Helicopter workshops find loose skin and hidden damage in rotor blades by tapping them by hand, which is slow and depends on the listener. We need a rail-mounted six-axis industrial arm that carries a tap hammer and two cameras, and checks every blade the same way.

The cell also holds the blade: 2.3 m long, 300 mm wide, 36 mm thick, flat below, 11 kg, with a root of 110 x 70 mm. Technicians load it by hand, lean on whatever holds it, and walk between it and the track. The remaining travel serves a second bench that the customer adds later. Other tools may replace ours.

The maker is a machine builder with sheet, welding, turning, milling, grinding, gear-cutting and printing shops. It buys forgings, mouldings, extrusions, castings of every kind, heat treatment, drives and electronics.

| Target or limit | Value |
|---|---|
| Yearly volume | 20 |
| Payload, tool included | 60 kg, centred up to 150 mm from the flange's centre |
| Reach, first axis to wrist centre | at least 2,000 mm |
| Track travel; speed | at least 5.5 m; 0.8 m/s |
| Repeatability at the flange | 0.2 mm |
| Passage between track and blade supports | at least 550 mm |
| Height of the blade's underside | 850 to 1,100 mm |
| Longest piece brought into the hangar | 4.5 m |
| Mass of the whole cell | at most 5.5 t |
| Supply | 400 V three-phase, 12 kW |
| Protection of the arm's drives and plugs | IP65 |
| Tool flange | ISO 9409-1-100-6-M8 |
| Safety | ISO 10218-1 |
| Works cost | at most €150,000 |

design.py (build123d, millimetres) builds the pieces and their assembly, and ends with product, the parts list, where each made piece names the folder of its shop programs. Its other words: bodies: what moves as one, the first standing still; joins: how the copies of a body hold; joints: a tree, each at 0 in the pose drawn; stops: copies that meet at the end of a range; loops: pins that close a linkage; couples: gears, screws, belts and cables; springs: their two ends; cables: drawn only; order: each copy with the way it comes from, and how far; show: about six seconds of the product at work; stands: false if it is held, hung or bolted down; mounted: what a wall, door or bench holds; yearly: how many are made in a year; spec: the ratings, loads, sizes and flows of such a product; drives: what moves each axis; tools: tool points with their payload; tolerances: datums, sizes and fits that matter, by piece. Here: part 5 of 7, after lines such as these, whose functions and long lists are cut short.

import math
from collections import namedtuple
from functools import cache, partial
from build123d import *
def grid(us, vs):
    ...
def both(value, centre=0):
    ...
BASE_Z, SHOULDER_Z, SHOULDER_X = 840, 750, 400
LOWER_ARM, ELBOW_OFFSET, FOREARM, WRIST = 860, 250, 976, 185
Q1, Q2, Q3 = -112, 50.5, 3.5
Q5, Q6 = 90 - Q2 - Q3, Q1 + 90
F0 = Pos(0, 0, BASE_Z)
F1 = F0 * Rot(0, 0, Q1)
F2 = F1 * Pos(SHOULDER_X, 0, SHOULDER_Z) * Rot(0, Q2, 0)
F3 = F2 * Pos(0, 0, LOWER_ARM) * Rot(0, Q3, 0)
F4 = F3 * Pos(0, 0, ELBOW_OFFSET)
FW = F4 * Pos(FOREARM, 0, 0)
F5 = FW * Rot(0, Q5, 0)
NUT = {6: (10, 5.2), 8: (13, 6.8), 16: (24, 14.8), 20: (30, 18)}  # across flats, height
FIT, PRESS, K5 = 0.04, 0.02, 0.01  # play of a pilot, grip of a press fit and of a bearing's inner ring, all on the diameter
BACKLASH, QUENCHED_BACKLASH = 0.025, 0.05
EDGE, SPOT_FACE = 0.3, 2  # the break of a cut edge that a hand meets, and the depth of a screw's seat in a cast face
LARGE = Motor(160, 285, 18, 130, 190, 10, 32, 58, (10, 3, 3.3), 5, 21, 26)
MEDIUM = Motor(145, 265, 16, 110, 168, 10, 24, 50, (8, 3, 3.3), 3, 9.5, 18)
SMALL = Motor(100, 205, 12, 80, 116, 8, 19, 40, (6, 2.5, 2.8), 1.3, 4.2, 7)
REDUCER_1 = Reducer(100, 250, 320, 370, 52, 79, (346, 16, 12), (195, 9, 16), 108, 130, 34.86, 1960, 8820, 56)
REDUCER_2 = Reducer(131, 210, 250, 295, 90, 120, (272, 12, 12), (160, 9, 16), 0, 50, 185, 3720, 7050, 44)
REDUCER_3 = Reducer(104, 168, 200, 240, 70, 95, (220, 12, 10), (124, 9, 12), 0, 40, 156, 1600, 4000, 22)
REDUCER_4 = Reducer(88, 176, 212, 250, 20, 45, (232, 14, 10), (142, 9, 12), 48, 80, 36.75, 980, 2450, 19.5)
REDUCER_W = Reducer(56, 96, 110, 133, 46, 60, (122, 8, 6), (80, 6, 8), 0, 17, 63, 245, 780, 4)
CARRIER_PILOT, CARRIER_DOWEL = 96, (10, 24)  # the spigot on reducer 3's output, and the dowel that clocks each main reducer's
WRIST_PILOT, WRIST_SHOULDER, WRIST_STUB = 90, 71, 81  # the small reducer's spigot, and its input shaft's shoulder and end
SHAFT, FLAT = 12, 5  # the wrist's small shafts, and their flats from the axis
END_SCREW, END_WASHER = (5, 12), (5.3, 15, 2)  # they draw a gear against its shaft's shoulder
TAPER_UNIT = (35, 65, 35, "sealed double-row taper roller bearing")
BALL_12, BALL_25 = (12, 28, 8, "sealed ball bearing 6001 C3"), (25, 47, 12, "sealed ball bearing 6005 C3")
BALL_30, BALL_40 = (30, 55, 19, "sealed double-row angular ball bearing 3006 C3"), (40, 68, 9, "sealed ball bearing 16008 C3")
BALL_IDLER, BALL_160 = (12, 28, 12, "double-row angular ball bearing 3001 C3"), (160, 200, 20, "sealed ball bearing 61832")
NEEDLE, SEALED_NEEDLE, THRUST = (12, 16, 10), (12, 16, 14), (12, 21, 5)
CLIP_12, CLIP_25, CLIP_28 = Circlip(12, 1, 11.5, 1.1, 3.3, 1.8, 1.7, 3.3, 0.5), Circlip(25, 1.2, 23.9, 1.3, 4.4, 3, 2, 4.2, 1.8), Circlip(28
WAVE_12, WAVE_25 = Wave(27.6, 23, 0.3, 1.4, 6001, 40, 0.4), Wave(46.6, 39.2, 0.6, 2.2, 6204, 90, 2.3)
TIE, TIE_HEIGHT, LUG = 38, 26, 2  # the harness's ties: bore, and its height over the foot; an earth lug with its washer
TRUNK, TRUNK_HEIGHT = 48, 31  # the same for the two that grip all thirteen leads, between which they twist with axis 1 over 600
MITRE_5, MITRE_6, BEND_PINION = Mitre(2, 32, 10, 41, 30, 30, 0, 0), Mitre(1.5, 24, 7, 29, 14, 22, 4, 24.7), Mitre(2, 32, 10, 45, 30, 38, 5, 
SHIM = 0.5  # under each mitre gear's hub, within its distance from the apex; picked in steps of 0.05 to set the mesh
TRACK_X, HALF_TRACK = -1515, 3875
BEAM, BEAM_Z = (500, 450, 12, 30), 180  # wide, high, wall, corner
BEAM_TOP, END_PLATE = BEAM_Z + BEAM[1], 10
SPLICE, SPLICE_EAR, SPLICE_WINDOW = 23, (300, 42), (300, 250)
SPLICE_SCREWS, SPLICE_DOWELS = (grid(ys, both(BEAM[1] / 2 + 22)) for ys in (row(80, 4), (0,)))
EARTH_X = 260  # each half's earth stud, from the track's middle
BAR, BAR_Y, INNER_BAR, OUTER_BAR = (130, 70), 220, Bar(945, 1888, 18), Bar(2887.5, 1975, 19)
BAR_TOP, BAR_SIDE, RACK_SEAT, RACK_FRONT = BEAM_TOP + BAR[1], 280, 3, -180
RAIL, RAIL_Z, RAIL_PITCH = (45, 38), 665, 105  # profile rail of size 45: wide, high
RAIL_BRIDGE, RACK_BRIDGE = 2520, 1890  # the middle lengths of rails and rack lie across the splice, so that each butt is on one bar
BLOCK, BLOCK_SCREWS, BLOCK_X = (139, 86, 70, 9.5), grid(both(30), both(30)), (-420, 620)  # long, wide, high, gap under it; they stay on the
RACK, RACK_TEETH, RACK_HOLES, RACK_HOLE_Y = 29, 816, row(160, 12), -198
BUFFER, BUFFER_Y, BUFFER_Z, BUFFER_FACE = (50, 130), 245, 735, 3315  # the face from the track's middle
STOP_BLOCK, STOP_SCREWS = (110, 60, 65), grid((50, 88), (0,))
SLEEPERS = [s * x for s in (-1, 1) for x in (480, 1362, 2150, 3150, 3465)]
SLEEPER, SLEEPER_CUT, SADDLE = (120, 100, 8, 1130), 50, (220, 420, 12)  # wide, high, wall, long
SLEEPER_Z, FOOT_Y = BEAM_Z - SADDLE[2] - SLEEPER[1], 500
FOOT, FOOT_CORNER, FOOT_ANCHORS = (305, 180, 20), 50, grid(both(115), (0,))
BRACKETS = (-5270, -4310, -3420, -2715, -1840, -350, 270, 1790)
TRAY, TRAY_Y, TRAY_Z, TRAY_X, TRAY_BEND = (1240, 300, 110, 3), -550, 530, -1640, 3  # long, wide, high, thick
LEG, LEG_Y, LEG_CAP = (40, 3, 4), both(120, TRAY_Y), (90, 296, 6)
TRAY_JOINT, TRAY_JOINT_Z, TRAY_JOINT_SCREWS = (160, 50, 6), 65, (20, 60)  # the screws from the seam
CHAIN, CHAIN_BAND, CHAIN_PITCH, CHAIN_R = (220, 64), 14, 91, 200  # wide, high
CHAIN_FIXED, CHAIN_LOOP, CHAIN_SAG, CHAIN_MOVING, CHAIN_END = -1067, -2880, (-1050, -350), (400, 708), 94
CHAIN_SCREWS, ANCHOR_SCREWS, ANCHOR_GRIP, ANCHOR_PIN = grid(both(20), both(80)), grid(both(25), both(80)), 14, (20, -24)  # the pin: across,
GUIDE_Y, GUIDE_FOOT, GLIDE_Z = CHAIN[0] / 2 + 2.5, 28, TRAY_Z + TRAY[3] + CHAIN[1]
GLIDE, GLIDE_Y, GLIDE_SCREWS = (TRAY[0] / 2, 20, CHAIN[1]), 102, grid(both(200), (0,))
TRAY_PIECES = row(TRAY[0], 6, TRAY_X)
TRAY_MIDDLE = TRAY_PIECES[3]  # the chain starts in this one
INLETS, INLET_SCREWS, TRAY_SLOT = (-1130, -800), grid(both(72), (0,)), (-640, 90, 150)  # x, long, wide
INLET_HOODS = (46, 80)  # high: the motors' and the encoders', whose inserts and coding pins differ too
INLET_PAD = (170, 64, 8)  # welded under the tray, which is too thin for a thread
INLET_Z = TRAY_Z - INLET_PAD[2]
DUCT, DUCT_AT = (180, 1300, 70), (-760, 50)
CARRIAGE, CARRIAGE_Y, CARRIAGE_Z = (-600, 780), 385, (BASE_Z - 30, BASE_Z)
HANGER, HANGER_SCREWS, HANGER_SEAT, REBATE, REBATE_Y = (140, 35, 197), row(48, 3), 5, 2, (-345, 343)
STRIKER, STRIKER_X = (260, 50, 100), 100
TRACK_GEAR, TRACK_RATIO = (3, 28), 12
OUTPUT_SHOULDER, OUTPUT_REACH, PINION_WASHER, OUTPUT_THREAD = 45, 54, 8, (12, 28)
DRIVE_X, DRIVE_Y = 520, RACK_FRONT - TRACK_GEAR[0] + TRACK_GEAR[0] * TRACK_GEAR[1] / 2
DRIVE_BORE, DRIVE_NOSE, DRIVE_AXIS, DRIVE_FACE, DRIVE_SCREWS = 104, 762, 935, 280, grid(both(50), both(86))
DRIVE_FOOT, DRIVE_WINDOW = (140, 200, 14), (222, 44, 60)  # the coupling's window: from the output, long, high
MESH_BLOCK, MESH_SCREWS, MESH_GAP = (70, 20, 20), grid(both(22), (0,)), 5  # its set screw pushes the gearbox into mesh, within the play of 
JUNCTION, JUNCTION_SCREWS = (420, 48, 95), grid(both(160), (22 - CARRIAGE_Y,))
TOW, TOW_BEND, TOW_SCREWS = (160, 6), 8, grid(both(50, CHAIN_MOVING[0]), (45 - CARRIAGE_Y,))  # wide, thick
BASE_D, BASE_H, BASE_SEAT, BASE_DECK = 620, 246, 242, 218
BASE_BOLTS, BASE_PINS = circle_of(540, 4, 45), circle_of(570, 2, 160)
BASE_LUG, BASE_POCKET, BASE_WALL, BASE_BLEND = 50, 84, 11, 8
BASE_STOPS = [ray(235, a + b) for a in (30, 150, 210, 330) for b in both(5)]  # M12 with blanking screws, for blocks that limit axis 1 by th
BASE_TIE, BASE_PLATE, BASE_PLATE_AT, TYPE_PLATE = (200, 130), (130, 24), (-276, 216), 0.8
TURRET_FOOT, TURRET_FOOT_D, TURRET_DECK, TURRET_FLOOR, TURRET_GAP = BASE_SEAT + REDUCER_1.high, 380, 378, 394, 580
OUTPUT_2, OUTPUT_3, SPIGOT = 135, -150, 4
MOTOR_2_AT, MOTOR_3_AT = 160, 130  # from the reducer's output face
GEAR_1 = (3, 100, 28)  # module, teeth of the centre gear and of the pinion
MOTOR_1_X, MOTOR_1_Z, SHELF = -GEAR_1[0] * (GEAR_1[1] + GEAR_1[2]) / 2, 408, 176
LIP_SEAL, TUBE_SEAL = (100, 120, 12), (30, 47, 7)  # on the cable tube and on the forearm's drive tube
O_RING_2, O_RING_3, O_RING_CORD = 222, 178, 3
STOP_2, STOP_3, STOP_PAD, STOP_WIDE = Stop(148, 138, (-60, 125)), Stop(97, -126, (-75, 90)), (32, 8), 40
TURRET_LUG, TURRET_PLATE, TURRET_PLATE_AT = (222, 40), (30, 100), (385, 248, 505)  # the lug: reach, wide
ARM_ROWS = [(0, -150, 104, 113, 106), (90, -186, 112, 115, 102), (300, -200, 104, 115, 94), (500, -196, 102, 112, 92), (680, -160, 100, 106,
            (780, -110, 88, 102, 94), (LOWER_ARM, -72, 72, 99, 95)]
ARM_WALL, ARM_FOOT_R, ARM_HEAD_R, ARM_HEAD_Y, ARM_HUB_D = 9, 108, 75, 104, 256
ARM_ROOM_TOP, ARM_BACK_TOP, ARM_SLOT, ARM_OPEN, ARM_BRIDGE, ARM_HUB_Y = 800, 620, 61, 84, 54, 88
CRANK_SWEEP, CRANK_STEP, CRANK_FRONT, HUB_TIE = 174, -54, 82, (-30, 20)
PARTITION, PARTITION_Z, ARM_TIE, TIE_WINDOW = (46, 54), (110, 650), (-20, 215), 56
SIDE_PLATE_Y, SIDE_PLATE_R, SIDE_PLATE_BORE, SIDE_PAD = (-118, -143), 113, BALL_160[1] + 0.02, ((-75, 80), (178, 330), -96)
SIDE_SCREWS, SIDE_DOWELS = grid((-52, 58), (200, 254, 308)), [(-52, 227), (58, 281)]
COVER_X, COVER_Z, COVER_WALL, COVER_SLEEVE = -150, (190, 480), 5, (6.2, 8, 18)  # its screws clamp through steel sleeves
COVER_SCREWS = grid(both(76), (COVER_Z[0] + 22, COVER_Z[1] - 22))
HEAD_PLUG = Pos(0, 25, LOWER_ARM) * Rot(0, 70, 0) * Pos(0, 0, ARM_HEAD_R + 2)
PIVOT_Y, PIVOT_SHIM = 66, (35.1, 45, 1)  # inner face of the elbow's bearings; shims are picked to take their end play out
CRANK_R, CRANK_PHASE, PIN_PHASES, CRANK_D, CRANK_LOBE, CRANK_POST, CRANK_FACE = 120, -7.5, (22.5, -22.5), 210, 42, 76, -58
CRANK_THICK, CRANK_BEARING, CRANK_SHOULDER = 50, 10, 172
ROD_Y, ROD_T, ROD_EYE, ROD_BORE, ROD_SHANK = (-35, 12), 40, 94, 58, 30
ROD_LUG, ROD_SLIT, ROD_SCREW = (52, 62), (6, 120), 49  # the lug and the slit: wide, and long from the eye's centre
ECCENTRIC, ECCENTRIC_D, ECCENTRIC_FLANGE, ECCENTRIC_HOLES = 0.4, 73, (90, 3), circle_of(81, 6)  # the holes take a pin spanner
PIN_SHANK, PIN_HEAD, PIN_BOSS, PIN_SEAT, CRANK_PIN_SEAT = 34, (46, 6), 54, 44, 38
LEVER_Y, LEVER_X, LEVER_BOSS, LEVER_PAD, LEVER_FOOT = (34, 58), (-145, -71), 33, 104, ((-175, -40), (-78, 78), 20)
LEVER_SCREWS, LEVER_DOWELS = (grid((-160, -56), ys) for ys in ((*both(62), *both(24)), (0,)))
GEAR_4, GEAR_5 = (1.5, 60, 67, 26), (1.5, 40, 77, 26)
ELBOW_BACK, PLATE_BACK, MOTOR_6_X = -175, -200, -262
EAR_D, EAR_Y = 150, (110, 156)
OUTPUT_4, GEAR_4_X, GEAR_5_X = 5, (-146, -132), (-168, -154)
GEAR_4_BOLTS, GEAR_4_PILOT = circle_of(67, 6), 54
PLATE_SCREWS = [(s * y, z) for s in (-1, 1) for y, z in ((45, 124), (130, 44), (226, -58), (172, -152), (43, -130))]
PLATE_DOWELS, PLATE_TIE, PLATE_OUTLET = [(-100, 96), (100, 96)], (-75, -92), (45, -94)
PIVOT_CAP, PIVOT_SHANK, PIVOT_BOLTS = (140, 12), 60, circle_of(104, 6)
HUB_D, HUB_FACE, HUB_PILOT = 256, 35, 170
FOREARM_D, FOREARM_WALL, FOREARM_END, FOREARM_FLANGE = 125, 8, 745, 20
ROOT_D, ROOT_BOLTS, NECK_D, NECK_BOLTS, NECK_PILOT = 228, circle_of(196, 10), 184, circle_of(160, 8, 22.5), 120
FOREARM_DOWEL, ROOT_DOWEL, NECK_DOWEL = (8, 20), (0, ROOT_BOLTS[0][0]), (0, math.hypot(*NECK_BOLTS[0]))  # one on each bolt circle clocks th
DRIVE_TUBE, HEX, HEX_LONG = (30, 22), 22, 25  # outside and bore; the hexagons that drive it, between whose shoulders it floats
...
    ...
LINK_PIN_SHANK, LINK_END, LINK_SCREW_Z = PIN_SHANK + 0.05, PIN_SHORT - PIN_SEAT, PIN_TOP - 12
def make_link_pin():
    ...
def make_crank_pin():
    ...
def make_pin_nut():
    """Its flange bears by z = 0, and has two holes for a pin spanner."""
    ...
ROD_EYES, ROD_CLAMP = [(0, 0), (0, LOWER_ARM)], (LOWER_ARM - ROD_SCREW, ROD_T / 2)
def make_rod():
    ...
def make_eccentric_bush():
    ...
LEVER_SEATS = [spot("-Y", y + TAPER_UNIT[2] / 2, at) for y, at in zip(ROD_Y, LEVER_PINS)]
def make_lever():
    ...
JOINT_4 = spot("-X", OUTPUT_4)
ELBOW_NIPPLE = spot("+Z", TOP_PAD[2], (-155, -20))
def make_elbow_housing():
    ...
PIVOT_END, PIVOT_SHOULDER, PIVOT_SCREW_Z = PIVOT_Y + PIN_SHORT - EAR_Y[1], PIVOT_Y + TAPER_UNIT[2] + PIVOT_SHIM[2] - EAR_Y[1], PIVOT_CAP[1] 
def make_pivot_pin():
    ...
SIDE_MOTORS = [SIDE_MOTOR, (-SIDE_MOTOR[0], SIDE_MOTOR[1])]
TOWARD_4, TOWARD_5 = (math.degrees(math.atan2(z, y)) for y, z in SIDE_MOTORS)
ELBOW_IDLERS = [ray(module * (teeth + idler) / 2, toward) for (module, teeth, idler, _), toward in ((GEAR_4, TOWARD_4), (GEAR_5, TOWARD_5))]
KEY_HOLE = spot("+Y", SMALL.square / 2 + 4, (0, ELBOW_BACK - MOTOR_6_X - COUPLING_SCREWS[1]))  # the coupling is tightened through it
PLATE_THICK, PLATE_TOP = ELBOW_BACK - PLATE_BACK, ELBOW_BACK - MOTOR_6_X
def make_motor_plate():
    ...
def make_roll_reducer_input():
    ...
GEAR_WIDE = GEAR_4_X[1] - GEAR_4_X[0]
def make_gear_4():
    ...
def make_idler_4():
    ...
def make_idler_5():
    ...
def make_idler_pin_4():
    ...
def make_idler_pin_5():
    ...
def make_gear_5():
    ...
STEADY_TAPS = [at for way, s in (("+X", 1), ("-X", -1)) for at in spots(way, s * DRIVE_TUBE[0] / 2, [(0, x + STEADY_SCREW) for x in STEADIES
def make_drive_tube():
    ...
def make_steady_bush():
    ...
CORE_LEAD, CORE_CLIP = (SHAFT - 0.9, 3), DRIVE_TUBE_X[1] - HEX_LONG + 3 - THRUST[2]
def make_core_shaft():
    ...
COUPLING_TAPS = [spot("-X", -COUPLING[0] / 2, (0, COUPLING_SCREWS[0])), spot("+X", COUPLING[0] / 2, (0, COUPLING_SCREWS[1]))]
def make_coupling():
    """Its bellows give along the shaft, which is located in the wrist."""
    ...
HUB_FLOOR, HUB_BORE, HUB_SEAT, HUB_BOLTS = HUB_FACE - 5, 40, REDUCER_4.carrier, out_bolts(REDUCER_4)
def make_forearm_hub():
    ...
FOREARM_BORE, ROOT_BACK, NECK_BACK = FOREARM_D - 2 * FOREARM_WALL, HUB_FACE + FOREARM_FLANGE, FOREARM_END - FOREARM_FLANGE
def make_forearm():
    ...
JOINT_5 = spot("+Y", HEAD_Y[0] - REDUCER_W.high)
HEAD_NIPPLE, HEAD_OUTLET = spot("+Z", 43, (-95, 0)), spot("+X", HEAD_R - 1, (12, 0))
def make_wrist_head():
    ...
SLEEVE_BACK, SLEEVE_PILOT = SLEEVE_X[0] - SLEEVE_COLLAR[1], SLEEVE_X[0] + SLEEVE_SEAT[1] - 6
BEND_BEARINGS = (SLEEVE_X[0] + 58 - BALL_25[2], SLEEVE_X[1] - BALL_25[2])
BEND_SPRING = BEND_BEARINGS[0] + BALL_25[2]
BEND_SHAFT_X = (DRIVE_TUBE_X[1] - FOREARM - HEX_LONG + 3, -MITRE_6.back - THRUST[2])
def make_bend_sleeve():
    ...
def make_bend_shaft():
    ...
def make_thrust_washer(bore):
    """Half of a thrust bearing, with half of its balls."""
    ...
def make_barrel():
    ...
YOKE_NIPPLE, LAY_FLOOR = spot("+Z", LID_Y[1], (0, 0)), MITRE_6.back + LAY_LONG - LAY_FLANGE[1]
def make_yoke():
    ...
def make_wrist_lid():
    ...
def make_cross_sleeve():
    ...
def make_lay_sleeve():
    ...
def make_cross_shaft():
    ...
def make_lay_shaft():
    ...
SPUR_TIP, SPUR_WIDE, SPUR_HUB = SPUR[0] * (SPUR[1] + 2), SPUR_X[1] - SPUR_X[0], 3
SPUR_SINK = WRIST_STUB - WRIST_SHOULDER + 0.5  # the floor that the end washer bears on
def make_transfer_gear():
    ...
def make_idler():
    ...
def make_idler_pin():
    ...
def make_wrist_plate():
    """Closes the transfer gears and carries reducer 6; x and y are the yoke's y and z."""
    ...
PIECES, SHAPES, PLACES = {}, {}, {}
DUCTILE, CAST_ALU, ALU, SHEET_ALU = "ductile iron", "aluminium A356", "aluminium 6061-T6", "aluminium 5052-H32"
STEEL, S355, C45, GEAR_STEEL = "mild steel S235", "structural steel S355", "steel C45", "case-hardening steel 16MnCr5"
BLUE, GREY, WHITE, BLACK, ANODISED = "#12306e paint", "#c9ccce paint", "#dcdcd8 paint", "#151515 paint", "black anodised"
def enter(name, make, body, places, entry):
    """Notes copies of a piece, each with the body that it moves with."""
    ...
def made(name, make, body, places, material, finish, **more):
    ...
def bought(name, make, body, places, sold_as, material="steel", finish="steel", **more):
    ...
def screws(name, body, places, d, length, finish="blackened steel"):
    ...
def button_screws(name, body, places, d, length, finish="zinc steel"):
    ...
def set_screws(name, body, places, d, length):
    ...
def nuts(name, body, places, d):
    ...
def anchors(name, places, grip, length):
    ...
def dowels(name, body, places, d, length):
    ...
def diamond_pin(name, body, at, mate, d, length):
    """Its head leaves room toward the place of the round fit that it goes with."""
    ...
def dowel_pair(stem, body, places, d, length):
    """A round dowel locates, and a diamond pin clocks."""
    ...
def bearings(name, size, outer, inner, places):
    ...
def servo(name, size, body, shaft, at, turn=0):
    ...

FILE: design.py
def reducer(name, size, case_body, carrier_body, at, finish="steel", turn=0):
    sold_as = f"cycloidal reducer {size.ratio} to 1, {size.rated} N m, with seals and main bearings for a tilt of {size.tilt} N m"
    threads = [] if size in (REDUCER_2, REDUCER_3) else tapped(spots("-Z", 0, out_bolts(size)), size.out_bolts[2], 2 * size.out_bolts[2])
    bought(f"{name} case", partial(make_reducer_case, size), case_body, at, sold_as, finish=finish, grams=size.kg * 380)
    bought(f"{name} carrier", partial(make_reducer_carrier, size), carrier_body, at * Rot(0, 0, turn), sold_as, grams=size.kg * 520, threads=threads)
    return sold_as


def circlip(name, size, body, frame, face, way=1):
    _, low, high = clip_groove(size, face, way)
    kind = "shaft circlip DIN 471" if size.groove < size.d else "bore circlip DIN 472"
    bought(name, partial(make_circlip, size), body, frame * Pos(0, 0, (low + high - size.thick) / 2), "{} {} x {}, groove {} x {}".format(kind, *size), "spring steel", "blackened steel", grams=size.grams, flexible=True)


def wave_washer(name, size, body, at):
    bought(name, partial(make_wave_washer, size), body, at, "wave spring washer for bearing {4}, {0} x {1} x {2}, {5} N".format(*size), "spring steel", grams=size.grams, flexible=True)


def end_screw(body, face):
    bought("End washer", partial(ring, *END_WASHER[:2], 0, END_WASHER[2]), body, face, "thick washer DIN 7349, {} x {} x {}".format(*END_WASHER))
    button_screws("End screw", body, face * Pos(0, 0, END_WASHER[2]), *END_SCREW, "blackened steel")


def pinion_screw(size, body, at):
    set_screws("Pinion set screw", body, at * pinion_tap(*size) * Pos(0, 0, -1), 6, 10)


def pinion(name, make, size, body, at):
    made(name, make, body, at, GEAR_STEEL, "steel")
    pinion_screw(size, body, at)


def greasing(body, at, outlet):
    """A gear room is filled through its nipple with the outlet's plug taken out."""
    set_screws("Grease plug", body, outlet, 6, 6)
    bought("Grease nipple", make_grease_nipple, body, at, "cone lubricator M6 with ball check", "zinc steel", "zinc steel", grams=3, threads=tapped([Pos()], 6, 5.5, male=True))


def earth(name, body, places, d, length):
    bought(f"{name} lug", partial(make_earth_lug, d), body, places, f"tinned ring terminal M{d}, with captive serrated lock washer", "copper", "zinc steel")
    screws(f"{name} stud", body, raised(places, LUG), d, length, "zinc steel")


def lip_seal(name, size, body, at):
    bought(name, partial(make_lip_seal, size), body, at, "rotary shaft seal {} x {} x {}, type A, nbr".format(*size), "rubber", "black rubber", grams=round(size[1] * size[2] / 16))


def harness_tie(body, at, name="Harness tie", bore=TIE, height=TIE_HEIGHT):
    bought(name, partial(make_harness_tie, bore, height), body, at, f"harness tie for a bundle of {bore}, on a swivel foot with a stud of M8", "PA6", "black plastic", grams=12, threads=tapped([Pos()], 8, 8, male=True))


def carrier_dowel(size, body, at):
    diamond_pin("Carrier dowel", body, at * spot("+Z", -CARRIER_DOWEL[1] / 2, *out_dowel(size)), at, *CARRIER_DOWEL)


def stop_pads(body, frame, size):
    bought("Stop pad", make_stop_pad, body, within(frame, stop_seats(size)), "polyurethane stop pad {} x {}, M8".format(*STOP_PAD), "polyurethane", "black rubber", grams=14, threads=tapped([Pos()], 8, 8, male=True))


def type_plate(name, size, body, at):
    bought(name, partial(make_type_plate, size), body, at, "self-adhesive type plate {} x {}".format(*size), "aluminium", "aluminium")


def motor_screws(name, size, body, at, length):
    screws(name, body, within(at, spots("-Z", -size.flange, motor_bolts(size))), size.screw, length, "zinc steel")


def copies(name):
    shape = SHAPES[name]()
    return [at * shape for _, at in PLACES[name]]


def every(*names, body=None):
    """The names of these pieces' copies, or of those on one body."""
    return [f"{name}-{k + 1}" for name in names for k, (on, _) in enumerate(PLACES[name]) if body in (None, on)]


# Track
MIDDLE = Pos(TRACK_X, 0, 0)
HALVES = [MIDDLE * Rot(0, 0, turn) for turn in (180, 0)]
made("Beam", make_beam, "frame", [half * Pos(0, 0, BEAM_Z + BEAM[1] / 2) for half in HALVES], S355, GREY)
made("End plate", make_end_plate, "frame", [half * spot("+X", HALF_TRACK, (0, BEAM_Z + BEAM[1] / 2)) for half in HALVES], STEEL, GREY)
SPLICES = [half * spot("-X", SPLICE, (0, BEAM_Z + BEAM[1] / 2)) * Rot(0, 0, 180) for half in HALVES]
made("Splice plate", make_splice_plate, "frame", SPLICES, S355, GREY)
screws("Splice screw", "frame", within(SPLICES[1], spots("-Z", 0, SPLICE_SCREWS)), 16, 65)
nuts("Splice nut", "frame", within(SPLICES[0], spots("-Z", 0, SPLICE_SCREWS)), 16)
dowels("Splice dowel", "frame", within(SPLICES[1], spots("-Z", SPLICE + 20, SPLICE_DOWELS)), 16, 40)
earth("Track earth", "frame", within(MIDDLE, spots("-Z", BEAM_Z, grid(both(EARTH_X), (0,)))), 12, 16)
BARS = {"Rack bar": (make_rack_bar, INNER_BAR, HALVES[1]), "Rail bar": (make_rail_bar, INNER_BAR, HALVES[0]),
        "Outer rack bar": (make_outer_rack_bar, OUTER_BAR, HALVES[1]), "Outer rail bar": (make_outer_rail_bar, OUTER_BAR, HALVES[0])}
for name, (make, size, half) in BARS.items():
    made(name, make, "frame", within(half, spots("+Z", BEAM_TOP, grid(both(size.x), (-BAR_Y,)))), S355, GREY)
RAIL_SET = f"profile rail 45, 7740 long in three butted lengths, the middle one of {RAIL_BRIDGE}, with ball blocks of 78 kN"
for way, s in (("-Y", -1), ("+Y", 1)):
    at = spot(way, s * BAR_SIDE, (TRACK_X, RAIL_Z))
    bought("Rail", make_rail, "frame", at, RAIL_SET, grams=80600)
    screws("Rail screw", "frame", within(at, spots("+Z", RAIL[1] - 17, grid(RAIL_SCREWS, (0,)))), 12, 40)
    bought("Rail block", make_rail_block, "carriage", spots(way, s * BAR_SIDE, grid(BLOCK_X, (RAIL_Z,))), RAIL_SET, grams=2700, threads=tapped(spots("+Z", BLOCK[2], BLOCK_SCREWS), 10, 17))
bought("Rack", make_rack, "frame", Pos(RACK_X, RACK_Y, BAR_TOP - RACK_SEAT), f"ground rack module 3, 29 x 29, induction-hardened, in 5 butted lengths, the middle one of {RACK_BRIDGE}", finish="blackened steel")
screws("Rack screw", "frame", within(MIDDLE, spots("+Z", BAR_TOP - RACK_SEAT + RACK - 9, grid(RACK_SCREWS, (RACK_HOLE_Y,)))), 8, 35)
STOPS = [half * Pos(BUFFER_FACE + BUFFER[1], y, BAR_TOP) for half in HALVES for y in both(BUFFER_Y)]
made("Stop block", make_stop_block, "frame", STOPS, STEEL, BLACK)
screws("Stop screw", "frame", [at * hole for at in STOPS for hole in spots("+Z", STOP_BLOCK[2] - 13, STOP_SCREWS)], 12, 70)
bought("Buffer", make_buffer, "frame", [at * spot("-X", 0, (0, BUFFER_Z - BAR_TOP)) for at in STOPS], "polyurethane buffer 50 x 130, M12 stud", "polyurethane", "#a01828 plastic", grams=330,
       threads=tapped([Pos()], 12, 20, male=True))
made("Sleeper", make_sleeper, "frame", [MIDDLE * Pos(x, 0, SLEEPER_Z) for x in SLEEPERS], STEEL, GREY)
made("Saddle", make_saddle, "frame", [MIDDLE * Pos(x, 0, BEAM_Z - SADDLE[2]) for x in SLEEPERS], STEEL, GREY)
FEET = within(MIDDLE, spots("+Z", 0, grid(SLEEPERS, both(FOOT_Y))))
made("Foot plate", make_foot_plate, "frame", FEET, STEEL, GREY)
bought("Levelling spindle", make_levelling_spindle, "frame", raised(FEET, FOOT[2]), "levelling spindle M20 with collar, 40 kN", finish="zinc steel",
       threads=tapped([Pos()], 20, 18, male=True) + tapped([Pos(0, 0, 115)], 20, 89, male=True))
nuts("Lower nut", "frame", raised(FEET, SLEEPER_Z - NUT[20][1]), 20)
nuts("Upper nut", "frame", raised(FEET, SLEEPER_Z + SLEEPER[2]), 20)
anchors("Track", [at * hole for at in FEET for hole in spots("+Z", 0, FOOT_ANCHORS)], FOOT[2], 145)
made("Tray arm", make_tray_arm, "frame", [Pos(x, 0, BEAM_Z) for x in BRACKETS], STEEL, GREY)
made("Tray leg", make_tray_leg, "frame", spots("+Z", BEAM_Z, grid(BRACKETS, LEG_Y)), STEEL, BLACK)
made("Leg cap", make_leg_cap, "frame", [Pos(x, TRAY_Y, TRAY_Z - LEG_CAP[2]) for x in BRACKETS], STEEL, BLACK)
TRAYS = [Pos(x, TRAY_Y, TRAY_Z) for x in TRAY_PIECES]
made("Tray", make_tray, "frame", TRAYS, STEEL, BLACK)
made("Chain guide", make_chain_guide, "frame", [at * Rot(0, 0, turn) * Pos(0, GUIDE_Y, TRAY[3]) for at in TRAYS for turn in (0, 180)], STEEL, BLACK)
SEAMS = [at * Pos(TRAY[0] / 2, 0, 0) * spot(way, s * TRAY[1] / 2, (0, TRAY_JOINT_Z)) for at in TRAYS[:-1] for way, s in (("-Y", -1), ("+Y", 1))]
made("Tray joint", make_tray_joint, "frame", raised(SEAMS, -TRAY[3] - TRAY_JOINT[2]), STEEL, BLACK)
screws("Tray screw", "frame", [at * hole for at in SEAMS for hole in spots("+Z", 0, JOINT_HOLES)], 6, 10, "zinc steel")
GLIDES = spots("+Z", TRAY_Z + TRAY[3], grid([TRAY_MIDDLE + (k + 0.5) * GLIDE[0] for k in range(5)], both(GLIDE_Y, TRAY_Y)))
bought("Glide bar", make_glide_bar, "frame", GLIDES, "glide bar {1} x {2} x {0:g} for a chain trough, polyethylene, with two M6 inserts".format(*GLIDE), "HDPE", "black plastic", threads=tapped(spots("-Z", 0, GLIDE_SCREWS), 6, 20))
screws("Glide screw", "frame", [at * hole for at in GLIDES for hole in spots("-Z", -TRAY[3], GLIDE_SCREWS)], 6, 16)
bought("Slot bush", make_slot_bush, "frame", Pos(TRAY_SLOT[0], TRAY_Y, TRAY_Z + TRAY[3]), "rubber edge bush for a cut-out of {1} x {2}".format(*TRAY_SLOT), "rubber", "black rubber")
CHAIN_SOLD = "gliding energy chain {} x {}, pitch {}, with end brackets and strain relief".format(*CHAIN, CHAIN_PITCH)
ANCHOR = Pos(CHAIN_FIXED, TRAY_Y, TRAY_Z + TRAY[3])
bought("Energy chain", make_energy_chain, "carriage", Pos(0, TRAY_Y, 0), CHAIN_SOLD, "PA6-GF30", "#1a1a1a plastic", grams=13000, threads=tapped(CHAIN_TAPS, 8, 16))
bought("Lower run", make_lower_run, "frame", Pos(0, TRAY_Y, 0), CHAIN_SOLD, "PA6-GF30", "#1a1a1a plastic", grams=5500)
bought("Chain anchor", make_chain_anchor, "frame", ANCHOR, CHAIN_SOLD, "PA6-GF30", "#1a1a1a plastic", grams=900)
screws("Chain anchor screw", "frame", within(ANCHOR, spots("+Z", ANCHOR_GRIP, ANCHOR_SCREWS)), 6, 25)
nuts("Chain anchor nut", "frame", within(ANCHOR, spots("-Z", -TRAY[3], ANCHOR_SCREWS)), 6)
screws("Tow chain screw", "carriage", within(Pos(0, TRAY_Y, 0), raised(CHAIN_TAPS, TOW[1])), 8, 20)
INLET_PLACES = spots("-Z", INLET_Z, grid(INLETS, (TRAY_Y,)))
MODULAR = "modular heavy-duty connector, size 24B, 630 V, 6 pins of 70 A, 4 of 40 A, 8 of 16 A, 12 of 10 A and earth"
made("Inlet pad", make_inlet_pad, "frame", raised(INLET_PLACES, -INLET_PAD[2]), STEEL, BLACK)
for name, hood, at, sold_as in zip(("Inlet", "Encoder inlet"), INLET_HOODS, INLET_PLACES, (MODULAR, "heavy-duty connector, size 24B, 250 V, signal insert with 64 pins of 10 A and coding pins")):
    bought(name, partial(make_inlet, hood), "frame", at, f"{sold_as}, surface housing with keyed hood", "aluminium", "#8d9092 paint", grams=900)
screws("Inlet screw", "frame", [at * hole for at in INLET_PLACES for hole in spots("+Z", 7, INLET_SCREWS)], 6, 14)
bought("Floor duct", make_floor_duct, "frame", Pos(*DUCT_AT, 0), "floor cable duct 180 x 70", "galvanised steel", "zinc steel")
bought("Air unit", make_air_unit, "frame", Pos(BRACKETS[4], LEG_Y[1], 290), "air filter and regulator G1/4, 10 bar, with gauge and clip", "plastic", "black plastic", grams=1100)

# Carriage
TABLE = Pos(0, 0, CARRIAGE_Z[1])
made("Carriage plate", make_carriage_plate, "carriage", Pos(0, 0, CARRIAGE_Z[0]), S355, GREY)
HANGERS = [Pos(x, s * HANGER_Y, HANGER_Z) * Rot(0, 0, 90 + 90 * s) for s in (-1, 1) for x in BLOCK_X]
made("Hanger", make_hanger, "carriage", HANGERS, S355, GREY)
screws("Block screw", "carriage", [at * hole for at in HANGERS for hole in spots("-Y", 9 - HANGER[1] / 2, HANGER_BLOCK)], 10, 35)
made("Striker", make_striker, "carriage", spots("+Z", CARRIAGE_Z[0], grid((STRIKER_X,), both(BUFFER_Y))), STEEL, GREY)

screws("Carriage screw", "carriage", within(TABLE, spots("+Z", -13, HANGER_HOLES + STRIKER_HOLES)), 12, 35)
screws("Base bolt", "carriage", within(F0, spots("+Z", BASE_LUG - SPOT_FACE, BASE_BOLTS)), 20, 80)
dowel_pair("Base", "carriage", within(F0, spots("+Z", -20, BASE_PINS)), 16, 40)
GEARBOX = TABLE * Pos(DRIVE_X, DRIVE_Y, 0)
GEARBOX_SOLD = f"right-angle servo gearbox {TRACK_RATIO} to 1, 400 N m"
TRACK_MOTOR = GEARBOX * GEARBOX_INPUT * Pos(0, 0, DRIVE_FACE) * Rot(180, 0, 0)
bought("Gearbox case", make_gearbox_case, "carriage", GEARBOX, GEARBOX_SOLD, "aluminium", "aluminium", grams=11000,
       threads=tapped(within(GEARBOX_INPUT, spots("+Z", DRIVE_FACE, motor_bolts(MEDIUM))), 10, 18))
bought("Gearbox output", make_gearbox_output, "track pinion", GEARBOX * Rot(0, 0, -90), GEARBOX_SOLD, grams=3200, threads=tapped(spots("-Z", OUTPUT_END), *OUTPUT_THREAD))
bought("Gearbox input", make_gearbox_input, "track motor", GEARBOX * GEARBOX_INPUT, GEARBOX_SOLD, grams=2300)
screws("Gearbox screw", "carriage", within(GEARBOX, spots("+Z", DRIVE_FOOT[2], DRIVE_SCREWS)), 10, 35, "zinc steel")
MESH = TABLE * Pos(*MESH_AT, 0)
made("Mesh block", make_mesh_block, "carriage", MESH, STEEL, GREY)
screws("Mesh block screw", "carriage", within(MESH, spots("+Z", MESH_BLOCK[2], MESH_SCREWS)), 8, 35, "zinc steel")
set_screws("Mesh screw", "carriage", MESH * spot("+Y", MESH_BLOCK[1] / 2, (0, DRIVE_FOOT[2] / 2 + 1)), 8, MESH_BLOCK[1] + MESH_GAP)
TRACK_PINION = GEARBOX * Rot(0, 0, -90) * spot("-Z", GEARBOX_NOSE)
made("Large pinion", make_large_pinion, "track pinion", TRACK_PINION, GEAR_STEEL, "steel")
made("Pinion washer", make_pinion_washer, "track pinion", TRACK_PINION * Pos(0, 0, WASHER_SEAT), S355, "blackened steel")
screws("Pinion screw", "track pinion", TRACK_PINION * Pos(0, 0, PINION_1[4]), OUTPUT_THREAD[0], 35)
servo("Medium motor", MEDIUM, "carriage", "track motor", TRACK_MOTOR)
motor_screws("Track motor screw", MEDIUM, "carriage", TRACK_MOTOR, 30)
bought("Junction box", make_junction_box, "carriage", TABLE, "junction box 420 x 95 x 90, IP65, with terminals and glands", "aluminium", "#d5d8dc paint", grams=3200)
screws("Junction screw", "carriage", within(TABLE, spots("+Z", 3, JUNCTION_SCREWS)), 8, 20)
made("Tow arm", make_tow_arm, "carriage", Pos(CHAIN_MOVING[0], 0, 0), STEEL, BLACK)
screws("Tow screw", "carriage", within(TABLE, spots("+Z", TOW[1], TOW_SCREWS)), 8, 25)

# Axis 1
made("Base", make_base, "carriage", F0, DUCTILE, BLUE)
made("Cable tube", make_cable_tube, "carriage", F0, C45, "steel")
bought("Tube liner", make_tube_liner, "carriage", F0, "cable liner 90 x 3 with rim, polyethylene", "HDPE", "white plastic")
harness_tie("carriage", F0 * BASE_TIE_SEAT, "Trunk tie", TRUNK, TRUNK_HEIGHT)
screws("Blanking screw", "carriage", within(F0, spots("+Z", BASE_STOP_Z, BASE_STOPS)), 12, 16, BLUE)
type_plate("Base type plate", BASE_PLATE, "carriage", F0 * BASE_PLATE_SEAT)
button_screws("Type plate screw", "carriage", F0 * BASE_PLATE_SEAT * Pos(0, 0, TYPE_PLATE), 6, 8)
carrier_dowel(REDUCER_1, "carriage", F0 * Pos(0, 0, BASE_SEAT))
JOINT_1 = F1 * Pos(0, 0, BASE_SEAT)
SOLD_1 = reducer("Reducer 1", REDUCER_1, "turret", "carriage", JOINT_1, BLUE, -Q1)
bought("Reducer 1 centre gear", make_centre_gear, "gear 1", JOINT_1, SOLD_1, grams=REDUCER_1.kg * 100)
screws("Reducer 1 carrier screw", "carriage", within(F0, spots("-Z", BASE_DECK + SPOT_FACE, out_bolts(REDUCER_1))), 16, 50)
screws("Reducer 1 case screw", "turret", within(JOINT_1, spots("-Z", REDUCER_1.low, TURRET_BOLTS)), 12, 45)
made("Turret", make_turret, "turret", F1, DUCTILE, BLUE)
lip_seal("Lip seal", LIP_SEAL, "turret", F1 * Pos(0, 0, TURRET_DECK))
MOTOR_1 = F1 * spot("-Z", MOTOR_1_Z, (MOTOR_1_X, 0))
TURN_1 = 180 / GEAR_1[2]
servo("Large motor", LARGE, "turret", "motor 1", MOTOR_1, TURN_1)
bought("Reducer 1 pinion", partial(motor_pinion, *PINION_1, BACKLASH), "motor 1", MOTOR_1 * Rot(0, 0, TURN_1), "input pinion for a reducer's centre gear, module {}, {} teeth, hardened and ground, with keyway".format(*PINION_1),
       threads=tapped([pinion_tap(*PINION_1)], 6, 11))
pinion_screw(PINION_1, "motor 1", MOTOR_1 * Rot(0, 0, TURN_1))
motor_screws("Motor 1 screw", LARGE, "turret", MOTOR_1, 35)
greasing("turret", *within(F1, TURRET_GREASE))
bought("Cable bush", make_cable_bush, "turret", within(F1, PORTS), "rubber cable bush 52 x 44 x 14", "rubber", "black rubber")
stop_pads("turret", F1 * Pos(SHOULDER_X, 0, SHOULDER_Z), STOP_2)
harness_tie("turret", F1 * TURRET_TIE_SEAT * Rot(0, 0, 90), "Trunk tie", TRUNK, TRUNK_HEIGHT)
type_plate("Turret type plate", TURRET_PLATE, "turret", F1 * TURRET_PLATE_SEAT)

# Axes 2 and 3
CRANK_TURN = Q2 + Q3 + CRANK_PHASE
CRANK = F1 * Pos(SHOULDER_X, 0, SHOULDER_Z) * Rot(0, CRANK_TURN, 0) * spot("+Y", OUTPUT_3)
MOTOR_2, MOTOR_3 = F1 * JOINT_2 * Pos(0, 0, MOTOR_2_AT) * Rot(180, 0, 0), F1 * JOINT_3 * Pos(0, 0, MOTOR_3_AT) * Rot(0, 180, 0)
for n, flange, make, joint, motor, name, body, turn, lengths in ((2, FLANGE_2, make_motor_flange_2, F1 * JOINT_2, MOTOR_2, "Large motor", "lower arm", Q2, (75, 140, 35)),
                                                                 (3, FLANGE_3, make_motor_flange_3, F1 * JOINT_3, MOTOR_3, "Medium motor", "crank", -CRANK_TURN, (65, 110, 30))):
    size, drive, face, seal = flange
    sold = reducer(f"Reducer {n}", size, "turret", body, joint, "#0c1838 paint", turn)
    bought(f"Reducer {n} input", partial(make_reducer_input, size, drive, face - 6), f"motor {n}", joint * Rot(0, 0, 180 * (n - 2)), sold)
    screws(f"Reducer {n} carrier screw", body, within(joint * Rot(0, 0, turn), spots("+Z", size.length - size.out_bolts[2] - 1, out_bolts(size))), size.out_bolts[2], lengths[1])
    carrier_dowel(size, body, joint * Rot(0, 0, turn))
    made(f"Motor flange {n}", make, "turret", joint, ALU, BLUE)
    enter(f"Flange {n} O-ring", partial(make_o_ring, seal, O_RING_CORD), "turret", joint * Pos(0, 0, size.length - 3 + 0.375 * O_RING_CORD), {"bought": f"ORING {seal}x{O_RING_CORD}"})
    screws(f"Reducer {n} case screw", "turret", within(joint, spots("+Z", face - size.case_bolts[2] - 2, case_bolts(size))), size.case_bolts[2], lengths[0])
    servo(name, drive, "turret", f"motor {n}", motor)
    motor_screws(f"Motor {n} screw", drive, "turret", motor, lengths[2])
    greasing("turret", *within(joint, flange_grease(*flange)))
made("Lower arm", make_lower_arm, "lower arm", F2, DUCTILE, BLUE)
made("Back cover", make_back_cover, "lower arm", F2, "ABS", BLUE)
bought("Cover sleeve", partial(ring, *COVER_SLEEVE[:2], 0, COVER_SLEEVE[2]), "lower arm", within(F2, spots("-X", COVER_X, COVER_SCREWS)), "spacer sleeve {} x {} x {}".format(*COVER_SLEEVE), finish="zinc steel")
button_screws("Arm plug", "lower arm", F2 * HEAD_PLUG, 6, 8)
screws("Cover screw", "lower arm", within(F2, spots("-X", COVER_X - COVER_SLEEVE[2], COVER_SCREWS)), 6, 30)
ARM_TIES = [(HUB_TIE[0], ARM_HUB_Y, HUB_TIE[1]), (ARM_TIE[0], ARM_ROWS[1][3] - ARM_WALL, ARM_TIE[1])]
harness_tie("lower arm", [F2 * spot("-Y", y, (x, z)) * Rot(0, 0, 90) for x, y, z in ARM_TIES])
stop_pads("lower arm", F2 * Pos(0, 0, LOWER_ARM), STOP_3)
SIDE_PLATE = F2 * spot("-Y", SIDE_PLATE_Y[0])
made("Side plate", make_side_plate, "lower arm", SIDE_PLATE, S355, BLUE)
screws("Side plate screw", "lower arm", within(F2, spots("-Y", SIDE_PLATE_Y[1] + 8, SIDE_SCREWS)), 12, 35)
dowel_pair("Side plate", "lower arm", within(SIDE_PLATE, spots("+Z", -15, SIDE_DOWELS)), 12, 30)
made("Crank", make_crank, "crank", CRANK, DUCTILE, BLUE)
bearings("Crank bearing", BALL_160, "lower arm", "crank", CRANK * Pos(0, 0, CRANK_BEARING))
ROD_LEAN = math.degrees(ECCENTRIC / LOWER_ARM)  # the eccentrics stand at the middle of their reach
for n, phase, y, on_crank, on_lever, lengths in zip((1, 2), PIN_PHASES, ROD_Y, CRANK_PINS, LEVER_SEATS, ((55, 90), (100, 80))):
    turn = Q3 + CRANK_PHASE + phase
    rod = F2 * Rot(0, turn, 0) * Pos(-CRANK_R, 0, 0) * Rot(0, -turn, 0) * spot("-Y", y + ROD_T / 2) * Rot(0, 0, ROD_LEAN)
    made("Rod", make_rod, f"rod {n}", rod, S355, BLACK)
    made("Eccentric bush", make_eccentric_bush, f"rod {n}", rod * Pos(*ROD_EYES[1], 0), C45, "steel")
    screws("Rod clamp screw", f"rod {n}", rod * spot("-X", -ROD_LUG[0] / 2, ROD_CLAMP), 10, 50)
    for body, at in (("crank", CRANK * on_crank), ("elbow", F3 * on_lever)):
        bearings("Taper bearing", TAPER_UNIT, f"rod {n}", body, at)
    made("Crank pin", make_crank_pin, "crank", CRANK * on_crank, "alloy steel 42CrMo4", "steel")
    made("Link pin", make_link_pin, "elbow", F3 * on_lever, "alloy steel 42CrMo4", "steel")
    screws(f"Crank pin {n} screw", "crank", CRANK * spot("-Z", CRANK_SCREW_Z, tuple(on_crank.position)[:2]), 12, lengths[0])
    screws(f"Link pin {n} screw", "elbow", F3 * on_lever * Pos(0, 0, LINK_SCREW_Z), 12, lengths[1])
made("Pin nut", make_pin_nut, "elbow", within(F3, [LEVER_SEATS[1] * Pos(0, 0, -PIN_SEAT), spot("+Y", PIVOT_Y), spot("-Y", -PIVOT_Y)]), "alloy steel 42CrMo4", "blackened steel")
made("Lever", make_lever, "elbow", F3, DUCTILE, BLUE)
screws("Lever screw", "elbow", within(F3, spots("-Z", LEVER_PAD - LEVER_FOOT[2], LEVER_SCREWS)), 16, 50)
dowel_pair("Lever", "elbow", within(F3, spots("-Z", LEVER_PAD + 15, LEVER_DOWELS)), 10, 30)
made("Elbow housing", make_elbow_housing, "elbow", F4, CAST_ALU, BLUE)
for way, s in (("+Y", 1), ("-Y", -1)):
    bearings("Taper bearing", TAPER_UNIT, "lower arm", "elbow", F3 * spot(way, s * PIVOT_Y))
    bought("Pivot shim", partial(ring, *PIVOT_SHIM[:2], 0, PIVOT_SHIM[2]), "elbow", F3 * spot(way, s * (PIVOT_Y + TAPER_UNIT[2])), "shim ring 35 x 45 x 1, DIN 988")
    made("Pivot pin", make_pivot_pin, "elbow", F3 * spot(way, s * EAR_Y[1]), C45, BLUE)
    screws("Pivot screw", "elbow", within(F3 * spot(way, s * EAR_Y[1]), spots("+Z", PIVOT_CAP[1] - 8, PIVOT_BOLTS)), 8, 20)
    screws("Pivot clamp screw", "elbow", F3 * spot(way, s * (EAR_Y[1] + PIVOT_SCREW_Z)), 12, 90)

# Axis 4, and the drives of axes 5 and 6 as far as the wrist
ALONG = F4 * spot("+X", 0)
PLATE = ALONG * Pos(0, 0, ELBOW_BACK) * Rot(0, 180, 0)
SOLD_4 = reducer("Reducer 4", REDUCER_4, "elbow", "forearm", F4 * JOINT_4)
bought("Reducer 4 input", make_roll_reducer_input, "gear 4", F4 * JOINT_4, SOLD_4, grams=1400, threads=tapped(spots("+Z", OUTPUT_4 - GEAR_4_X[1], GEAR_4_BOLTS), 6, 14))
screws("Reducer 4 case screw", "elbow", within(F4 * JOINT_4, spots("-Z", REDUCER_4.low, case_bolts(REDUCER_4))), 10, 45)
made("Gear 4", make_gear_4, "gear 4", F4 * spot("-X", GEAR_4_X[1]), GEAR_STEEL, "steel")
screws("Gear 4 screw", "gear 4", within(F4 * spot("-X", GEAR_4_X[1]), spots("+Z", GEAR_WIDE, GEAR_4_BOLTS)), 6, 25)
made("Motor plate", make_motor_plate, "elbow", PLATE, CAST_ALU, BLUE)
screws("Motor plate screw", "elbow", within(PLATE, spots("+Z", PLATE_THICK - 9, PLATE_SCREWS)), 8, 30)
dowel_pair("Motor plate", "elbow", within(PLATE, spots("+Z", -13, PLATE_DOWELS)), 8, 24)
greasing("elbow", F4 * ELBOW_NIPPLE, PLATE * spot("+Z", PLATE_THICK, PLATE_OUTLET))
harness_tie("elbow", PLATE * spot("+Z", PLATE_THICK, PLATE_TIE) * Rot(0, 0, 90))
IDLER_TURNS = meshing(0, GEAR_4[1], TOWARD_4, GEAR_4[2]), meshing(0, GEAR_5[1], TOWARD_5, GEAR_5[2])
TURN_4, TURN_5 = meshing(IDLER_TURNS[0], GEAR_4[2], TOWARD_4, GEAR_4[3]), meshing(IDLER_TURNS[1], GEAR_5[2], TOWARD_5, GEAR_5[3])
IDLER_4, IDLER_5 = (ALONG * Pos(*at, ELBOW_BACK) for at in ELBOW_IDLERS)
for n, gear, pin, at, xs, turn in zip((4, 5), (make_idler_4, make_idler_5), (make_idler_pin_4, make_idler_pin_5), (IDLER_4, IDLER_5), (GEAR_4_X, GEAR_5_X), IDLER_TURNS):
    made(f"Idler {n}", gear, f"idler {n}", at * Pos(0, 0, xs[0] - ELBOW_BACK) * Rot(0, 0, turn), GEAR_STEEL, "steel")
    made(f"Idler pin {n}", pin, "elbow", at, C45, "steel")
    bearings("Idler bearing", BALL_IDLER, f"idler {n}", "elbow", at * Pos(0, 0, xs[1] - ELBOW_BACK - BALL_IDLER[2]))
    circlip("Idler circlip", CLIP_28, f"idler {n}", at, xs[1] - ELBOW_BACK)
    circlip("Pin circlip", CLIP_12, "elbow", at, xs[1] - ELBOW_BACK)
MOTOR_4, MOTOR_5 = (ALONG * Pos(*at, PLATE_BACK) * Rot(0, 0, 180) for at in SIDE_MOTORS)
MOTOR_6 = ALONG * Pos(0, 0, MOTOR_6_X) * Rot(0, 0, 180)
CORE_TURN = 75 + Q5 % (360 / MITRE_6.teeth) + 180 / MITRE_6.teeth
for n, at, turn in ((4, MOTOR_4, TURN_4), (5, MOTOR_5, TURN_5), (6, MOTOR_6, CORE_TURN)):
    servo("Small motor", SMALL, "elbow", f"motor {n}", at, turn - 180)
    motor_screws("Wrist motor screw", SMALL, "elbow", at, 25)
pinion("Pinion 4", make_pinion_4, PINION_4, "motor 4", MOTOR_4 * Rot(0, 0, TURN_4 - 180))
pinion("Pinion 5", make_pinion_5, PINION_5, "motor 5", MOTOR_5 * Rot(0, 0, TURN_5 - 180))
made("Gear 5", make_gear_5, "shaft 5", ALONG, GEAR_STEEL, "steel")
bearings("Gear 5 bearing", BALL_30, "elbow", "shaft 5", ALONG * Pos(0, 0, ELBOW_BACK - BALL_30[2]))
made("Drive tube", make_drive_tube, "shaft 5", ALONG, "alloy steel 42CrMo4", "steel")
STEADY_PLACES = [ALONG * Pos(0, 0, x) for x in STEADIES]
made("Steady bush", make_steady_bush, "shaft 5", STEADY_PLACES, C45, "steel")
bought("Steady bearing", partial(make_needle_bearing, SEALED_NEEDLE), "shaft 5", STEADY_PLACES, "drawn cup needle bearing HK1214 2RS, 12 x 16 x 14, sealed and greased for life", grams=7)
set_screws("Steady screw", "shaft 5", within(ALONG, raised(STEADY_TAPS, (STEADY[1] - DRIVE_TUBE[0]) / 2 + 4)), 4, 4)
made("Core shaft", make_core_shaft, "motor 6", ALONG * Rot(0, 0, CORE_TURN), "hardened shaft steel", "steel")
CORE = MOTOR_6 * Rot(0, 0, CORE_TURN - 180)
bought("Coupling", make_coupling, "motor 6", CORE, "metal bellows coupling 15 N m, 1 of end float, 19 with keyway to 12 with flat", grams=160, threads=tapped(COUPLING_TAPS[:1], 6, 7.5) + tapped(COUPLING_TAPS[1:], 6, 12))
set_screws("Coupling set screw", "motor 6", [CORE * spot("-X", -SMALL.shaft / 2 - 8, (0, COUPLING_SCREWS[0])), CORE * spot("+X", FLAT + 8, (0, COUPLING_SCREWS[1]))], 6, 8)
set_screws("Key hole plug", "elbow", PLATE * KEY_HOLE, 12, 12)
made("Forearm hub", make_forearm_hub, "forearm", ALONG, ALU, BLUE)
lip_seal("Tube seal", TUBE_SEAL, "forearm", ALONG * Pos(0, 0, HUB_FLOOR - TUBE_SEAL[2]))
screws("Hub screw", "forearm", within(ALONG, spots("+Z", HUB_FLOOR - 13, HUB_BOLTS)), 12, 35)
carrier_dowel(REDUCER_4, "forearm", F4 * JOINT_4)
made("Forearm", make_forearm, "forearm", ALONG, CAST_ALU, BLUE)
screws("Forearm screw", "forearm", within(ALONG, spots("+Z", ROOT_BACK, ROOT_BOLTS)), 10, 40)
screws("Wrist screw", "forearm", within(ALONG, spots("-Z", NECK_BACK, NECK_BOLTS)), 10, 35)
for at in within(ALONG, raised([spot("+Z", HUB_FACE, ROOT_DOWEL), spot("-Z", FOREARM_END, NECK_DOWEL)], -FOREARM_DOWEL[1] / 2)):
    diamond_pin("Forearm dowel", "forearm", at, ALONG, *FOREARM_DOWEL)


def mitre(name, size, body, at, bore=SHAFT, flat=FLAT):
    wall = size.hub // 2 - flat
    bought(name, partial(make_mitre_gear, size, bore + FIT, flat + 0.03), body, at, f"mitre gear module {size.module}, {size.teeth} teeth, case-hardened and lapped, bore {bore} with flat",
           threads=tapped(mitre_taps(size), size.screw, wall))
    shim, across = ("Gear shim", (12, 18)) if bore == SHAFT else ("Pinion shim", (25, 35))
    bought(shim, partial(ring, across[0] + 0.1, across[1], 0, SHIM), body, raised(at, size.back - SHIM), "shim ring {} x {} x {}, DIN 988".format(*across, SHIM))
    if size.screw:
        set_screws(f"{name} set screw", body, [gear * hole for gear in at for hole in mitre_taps(size)], size.screw, wall)


def cartridge(name, sleeve, shaft, body, at, turn, long):
    made(f"{name} sleeve", sleeve, "yoke", at, C45, "steel")
    made(f"{name} shaft", shaft, body, at * Rot(0, 0, turn), "alloy steel 42CrMo4", "steel")
    bearings("Small bearing", BALL_12, "yoke", body, [at, at * Pos(0, 0, long - BALL_12[2])])
    wave_washer("Small wave washer", WAVE_12, "yoke", at * Pos(0, 0, long - BALL_12[2] - WAVE_12.high))


def wrist_reducer(n, case_body, carrier_body, at, turn, phase):
    sold = reducer("Wrist reducer", REDUCER_W, case_body, carrier_body, at, BLUE, turn)
    bought("Wrist reducer input", make_wrist_reducer_input, f"input {n}", at * Rot(0, 0, phase), sold, threads=tapped([Pos(0, 0, WRIST_STUB)], *END_SCREW))
    screws(f"Reducer {n} case screw", case_body, within(at, spots("-Z", REDUCER_W.low, case_bolts(REDUCER_W))), 6, 25 if n == 5 else 22)


# Axis 5
NECK = FW * spot("+X", 0)
made("Wrist head", make_wrist_head, "forearm", FW, DUCTILE, BLUE)
made("Bend sleeve", make_bend_sleeve, "forearm", NECK, C45, "steel")
screws("Bend sleeve screw", "forearm", within(NECK, spots("-Z", SLEEVE_BACK, SLEEVE_SCREWS)), 5, 16)
made("Bend shaft", make_bend_shaft, "shaft 5", NECK, "alloy steel 42CrMo4", "steel")
bearings("Bend bearing", BALL_25, "forearm", "shaft 5", [NECK * Pos(0, 0, z) for z in BEND_BEARINGS])
wave_washer("Large wave washer", WAVE_25, "forearm", NECK * Pos(0, 0, BEND_SPRING))
circlip("Bend circlip", CLIP_25, "shaft 5", NECK, BEND_BEARINGS[0], -1)
bought("Needle bearing", partial(make_needle_bearing, NEEDLE), "shaft 5", [ALONG * Pos(0, 0, ELBOW_BACK - BALL_30[2]), NECK * Pos(0, 0, BEND_SHAFT_X[1] - NEEDLE[2])], "drawn cup needle bearing HK1210, 12 x 16 x 10", grams=5)
mitre("Bend pinion", BEND_PINION, "shaft 5", [NECK * Rot(180, 0, 0)], BEND_SHAFT_NOSE, BEND_SHAFT_FLAT)
# The core shaft is located by a thrust bearing on each end of the bend shaft, between its mitre gear and a circlip
THRUSTS = [NECK * spot("+Z", BEND_SHAFT_X[1]), NECK * spot("-Z", BEND_SHAFT_X[0])]
THRUST_SOLD = "thrust ball bearing F12-21M, {} x {} x {}".format(*THRUST)
bought("Thrust bearing seat", partial(make_thrust_washer, SHAFT + 0.4), "shaft 5", THRUSTS, THRUST_SOLD)
bought("Thrust bearing washer", partial(make_thrust_washer, SHAFT + FIT), "motor 6", raised(THRUSTS, THRUST[2] / 2 + 0.01), THRUST_SOLD)

circlip("Core circlip", CLIP_12, "motor 6", ALONG, CORE_CLIP, -1)
wrist_reducer(5, "forearm", "yoke", FW * JOINT_5, Q5, 180 / MITRE_5.teeth)
mitre("Bend wheel", MITRE_5, "input 5", [FW * spot("+Y", 0) * Rot(0, 0, 180 / MITRE_5.teeth) * Rot(180, 0, 0)])
end_screw("input 5", FW * spot("+Y", -MITRE_5.front))
bearings("Yoke bearing", BALL_40, "forearm", "yoke", FW * spot("+Y", HEAD_Y[1] - BALL_40[2]))
greasing("forearm", FW * HEAD_NIPPLE, FW * HEAD_OUTLET)
made("Yoke", make_yoke, "yoke", F5, CAST_ALU, BLUE)
ACROSS = F5 * spot("+Y", 0)
made("Barrel", make_barrel, "yoke", ACROSS, ALU, BLUE)
screws("Barrel carrier screw", "yoke", within(ACROSS, spots("-Z", BARREL_Y[1] + 8, out_bolts(REDUCER_W))), 8, 20)
screws("Barrel screw", "yoke", within(ACROSS, spots("-Z", BARREL_Y[1] + 25, BARREL_BOLTS)), 8, 35)
made("Wrist lid", make_wrist_lid, "yoke", ACROSS, ALU, BLUE)
screws("Lid screw", "yoke", within(ACROSS, spots("+Z", LID_Y[1] - 5, LID_BOLTS)), 5, 14)
dowel_pair("Barrel", "yoke", within(ACROSS, spots("-Z", BARREL_Y[0] + 10, BARREL_DOWELS)), 8, 20)

# Axis 6
LAY_TURN = 180 / MITRE_6.teeth
IDLER_TURN = meshing(LAY_TURN, SPUR[1], 180, SPUR[1])
INPUT_TURN = meshing(IDLER_TURN, SPUR[1], 180, SPUR[1])
OUTWARD = F5 * spot("+X", 0)
LAY = OUTWARD * Pos(LAY_Y, 0, 0) * Rot(0, 0, LAY_TURN)
mitre("Mitre gear", MITRE_6, "motor 6", [NECK * Rot(0, 0, CORE_TURN) * Rot(180, 0, 0)])
mitre("Mitre gear", MITRE_6, "cross shaft", [ACROSS, ACROSS * Pos(0, 0, LAY_Y) * Rot(180, 0, 0)])
mitre("Mitre gear", MITRE_6, "lay shaft", [LAY])
for body, gear in PLACES["Mitre gear"][1:]:
    end_screw(body, gear * spot("-Z", MITRE_6.front))
CROSS_SEAT, LAY_SEAT = ACROSS * Pos(0, 0, MITRE_6.back), OUTWARD * Pos(LAY_Y, 0, MITRE_6.back)
cartridge("Cross", make_cross_sleeve, make_cross_shaft, "cross shaft", CROSS_SEAT, 0, CROSS_LONG)
screws("Cross sleeve screw", "yoke", within(CROSS_SEAT, spots("+Z", CROSS_LONG, CROSS_SCREWS)), 5, 14)
cartridge("Lay", make_lay_sleeve, make_lay_shaft, "lay shaft", LAY_SEAT, LAY_TURN, LAY_LONG)
screws("Lay sleeve screw", "yoke", within(LAY_SEAT, spots("+Z", LAY_LONG, LAY_SCREWS)), 4, 12)
JOINT_6 = OUTWARD * Pos(0, 0, REDUCER_6_X + REDUCER_W.high) * Rot(180, 0, 0)
made("Transfer gear", make_transfer_gear, "lay shaft", LAY * Pos(0, 0, SPUR_X[0] - SPUR_HUB), GEAR_STEEL, "steel")
made("Transfer gear", make_transfer_gear, "input 6", JOINT_6 * Rot(0, 0, -INPUT_TURN) * Pos(0, 0, WRIST_SHOULDER), GEAR_STEEL, "steel")
for body, gear in PLACES["Transfer gear"]:
    end_screw(body, gear * Pos(0, 0, SPUR_SINK))
IDLER = OUTWARD * Pos(LAY_Y / 2, 0, 0)
made("Idler", make_idler, "idler", IDLER * Pos(0, 0, SPUR_X[0]) * Rot(0, 0, IDLER_TURN), GEAR_STEEL, "steel")
made("Idler pin", make_idler_pin, "yoke", IDLER, C45, "steel")
bearings("Small bearing", BALL_12, "idler", "yoke", IDLER * Pos(0, 0, SPUR_X[1] - BALL_12[2]))
circlip("Pin circlip", CLIP_12, "yoke", IDLER, SPUR_X[1])
made("Wrist plate", make_wrist_plate, "yoke", OUTWARD, STEEL, BLUE)
screws("Wrist plate screw", "yoke", within(OUTWARD, spots("+Z", REDUCER_6_X - 6.5, WRIST_PLATE_SCREWS)), 6, 14)
dowel_pair("Wrist plate", "yoke", within(OUTWARD, spots("+Z", NOSE_FACE - 10, WRIST_PLATE_DOWELS)), 6, 20)
greasing("yoke", ACROSS * YOKE_NIPPLE, OUTWARD * spot("+Z", REDUCER_6_X, YOKE_OUTLET))
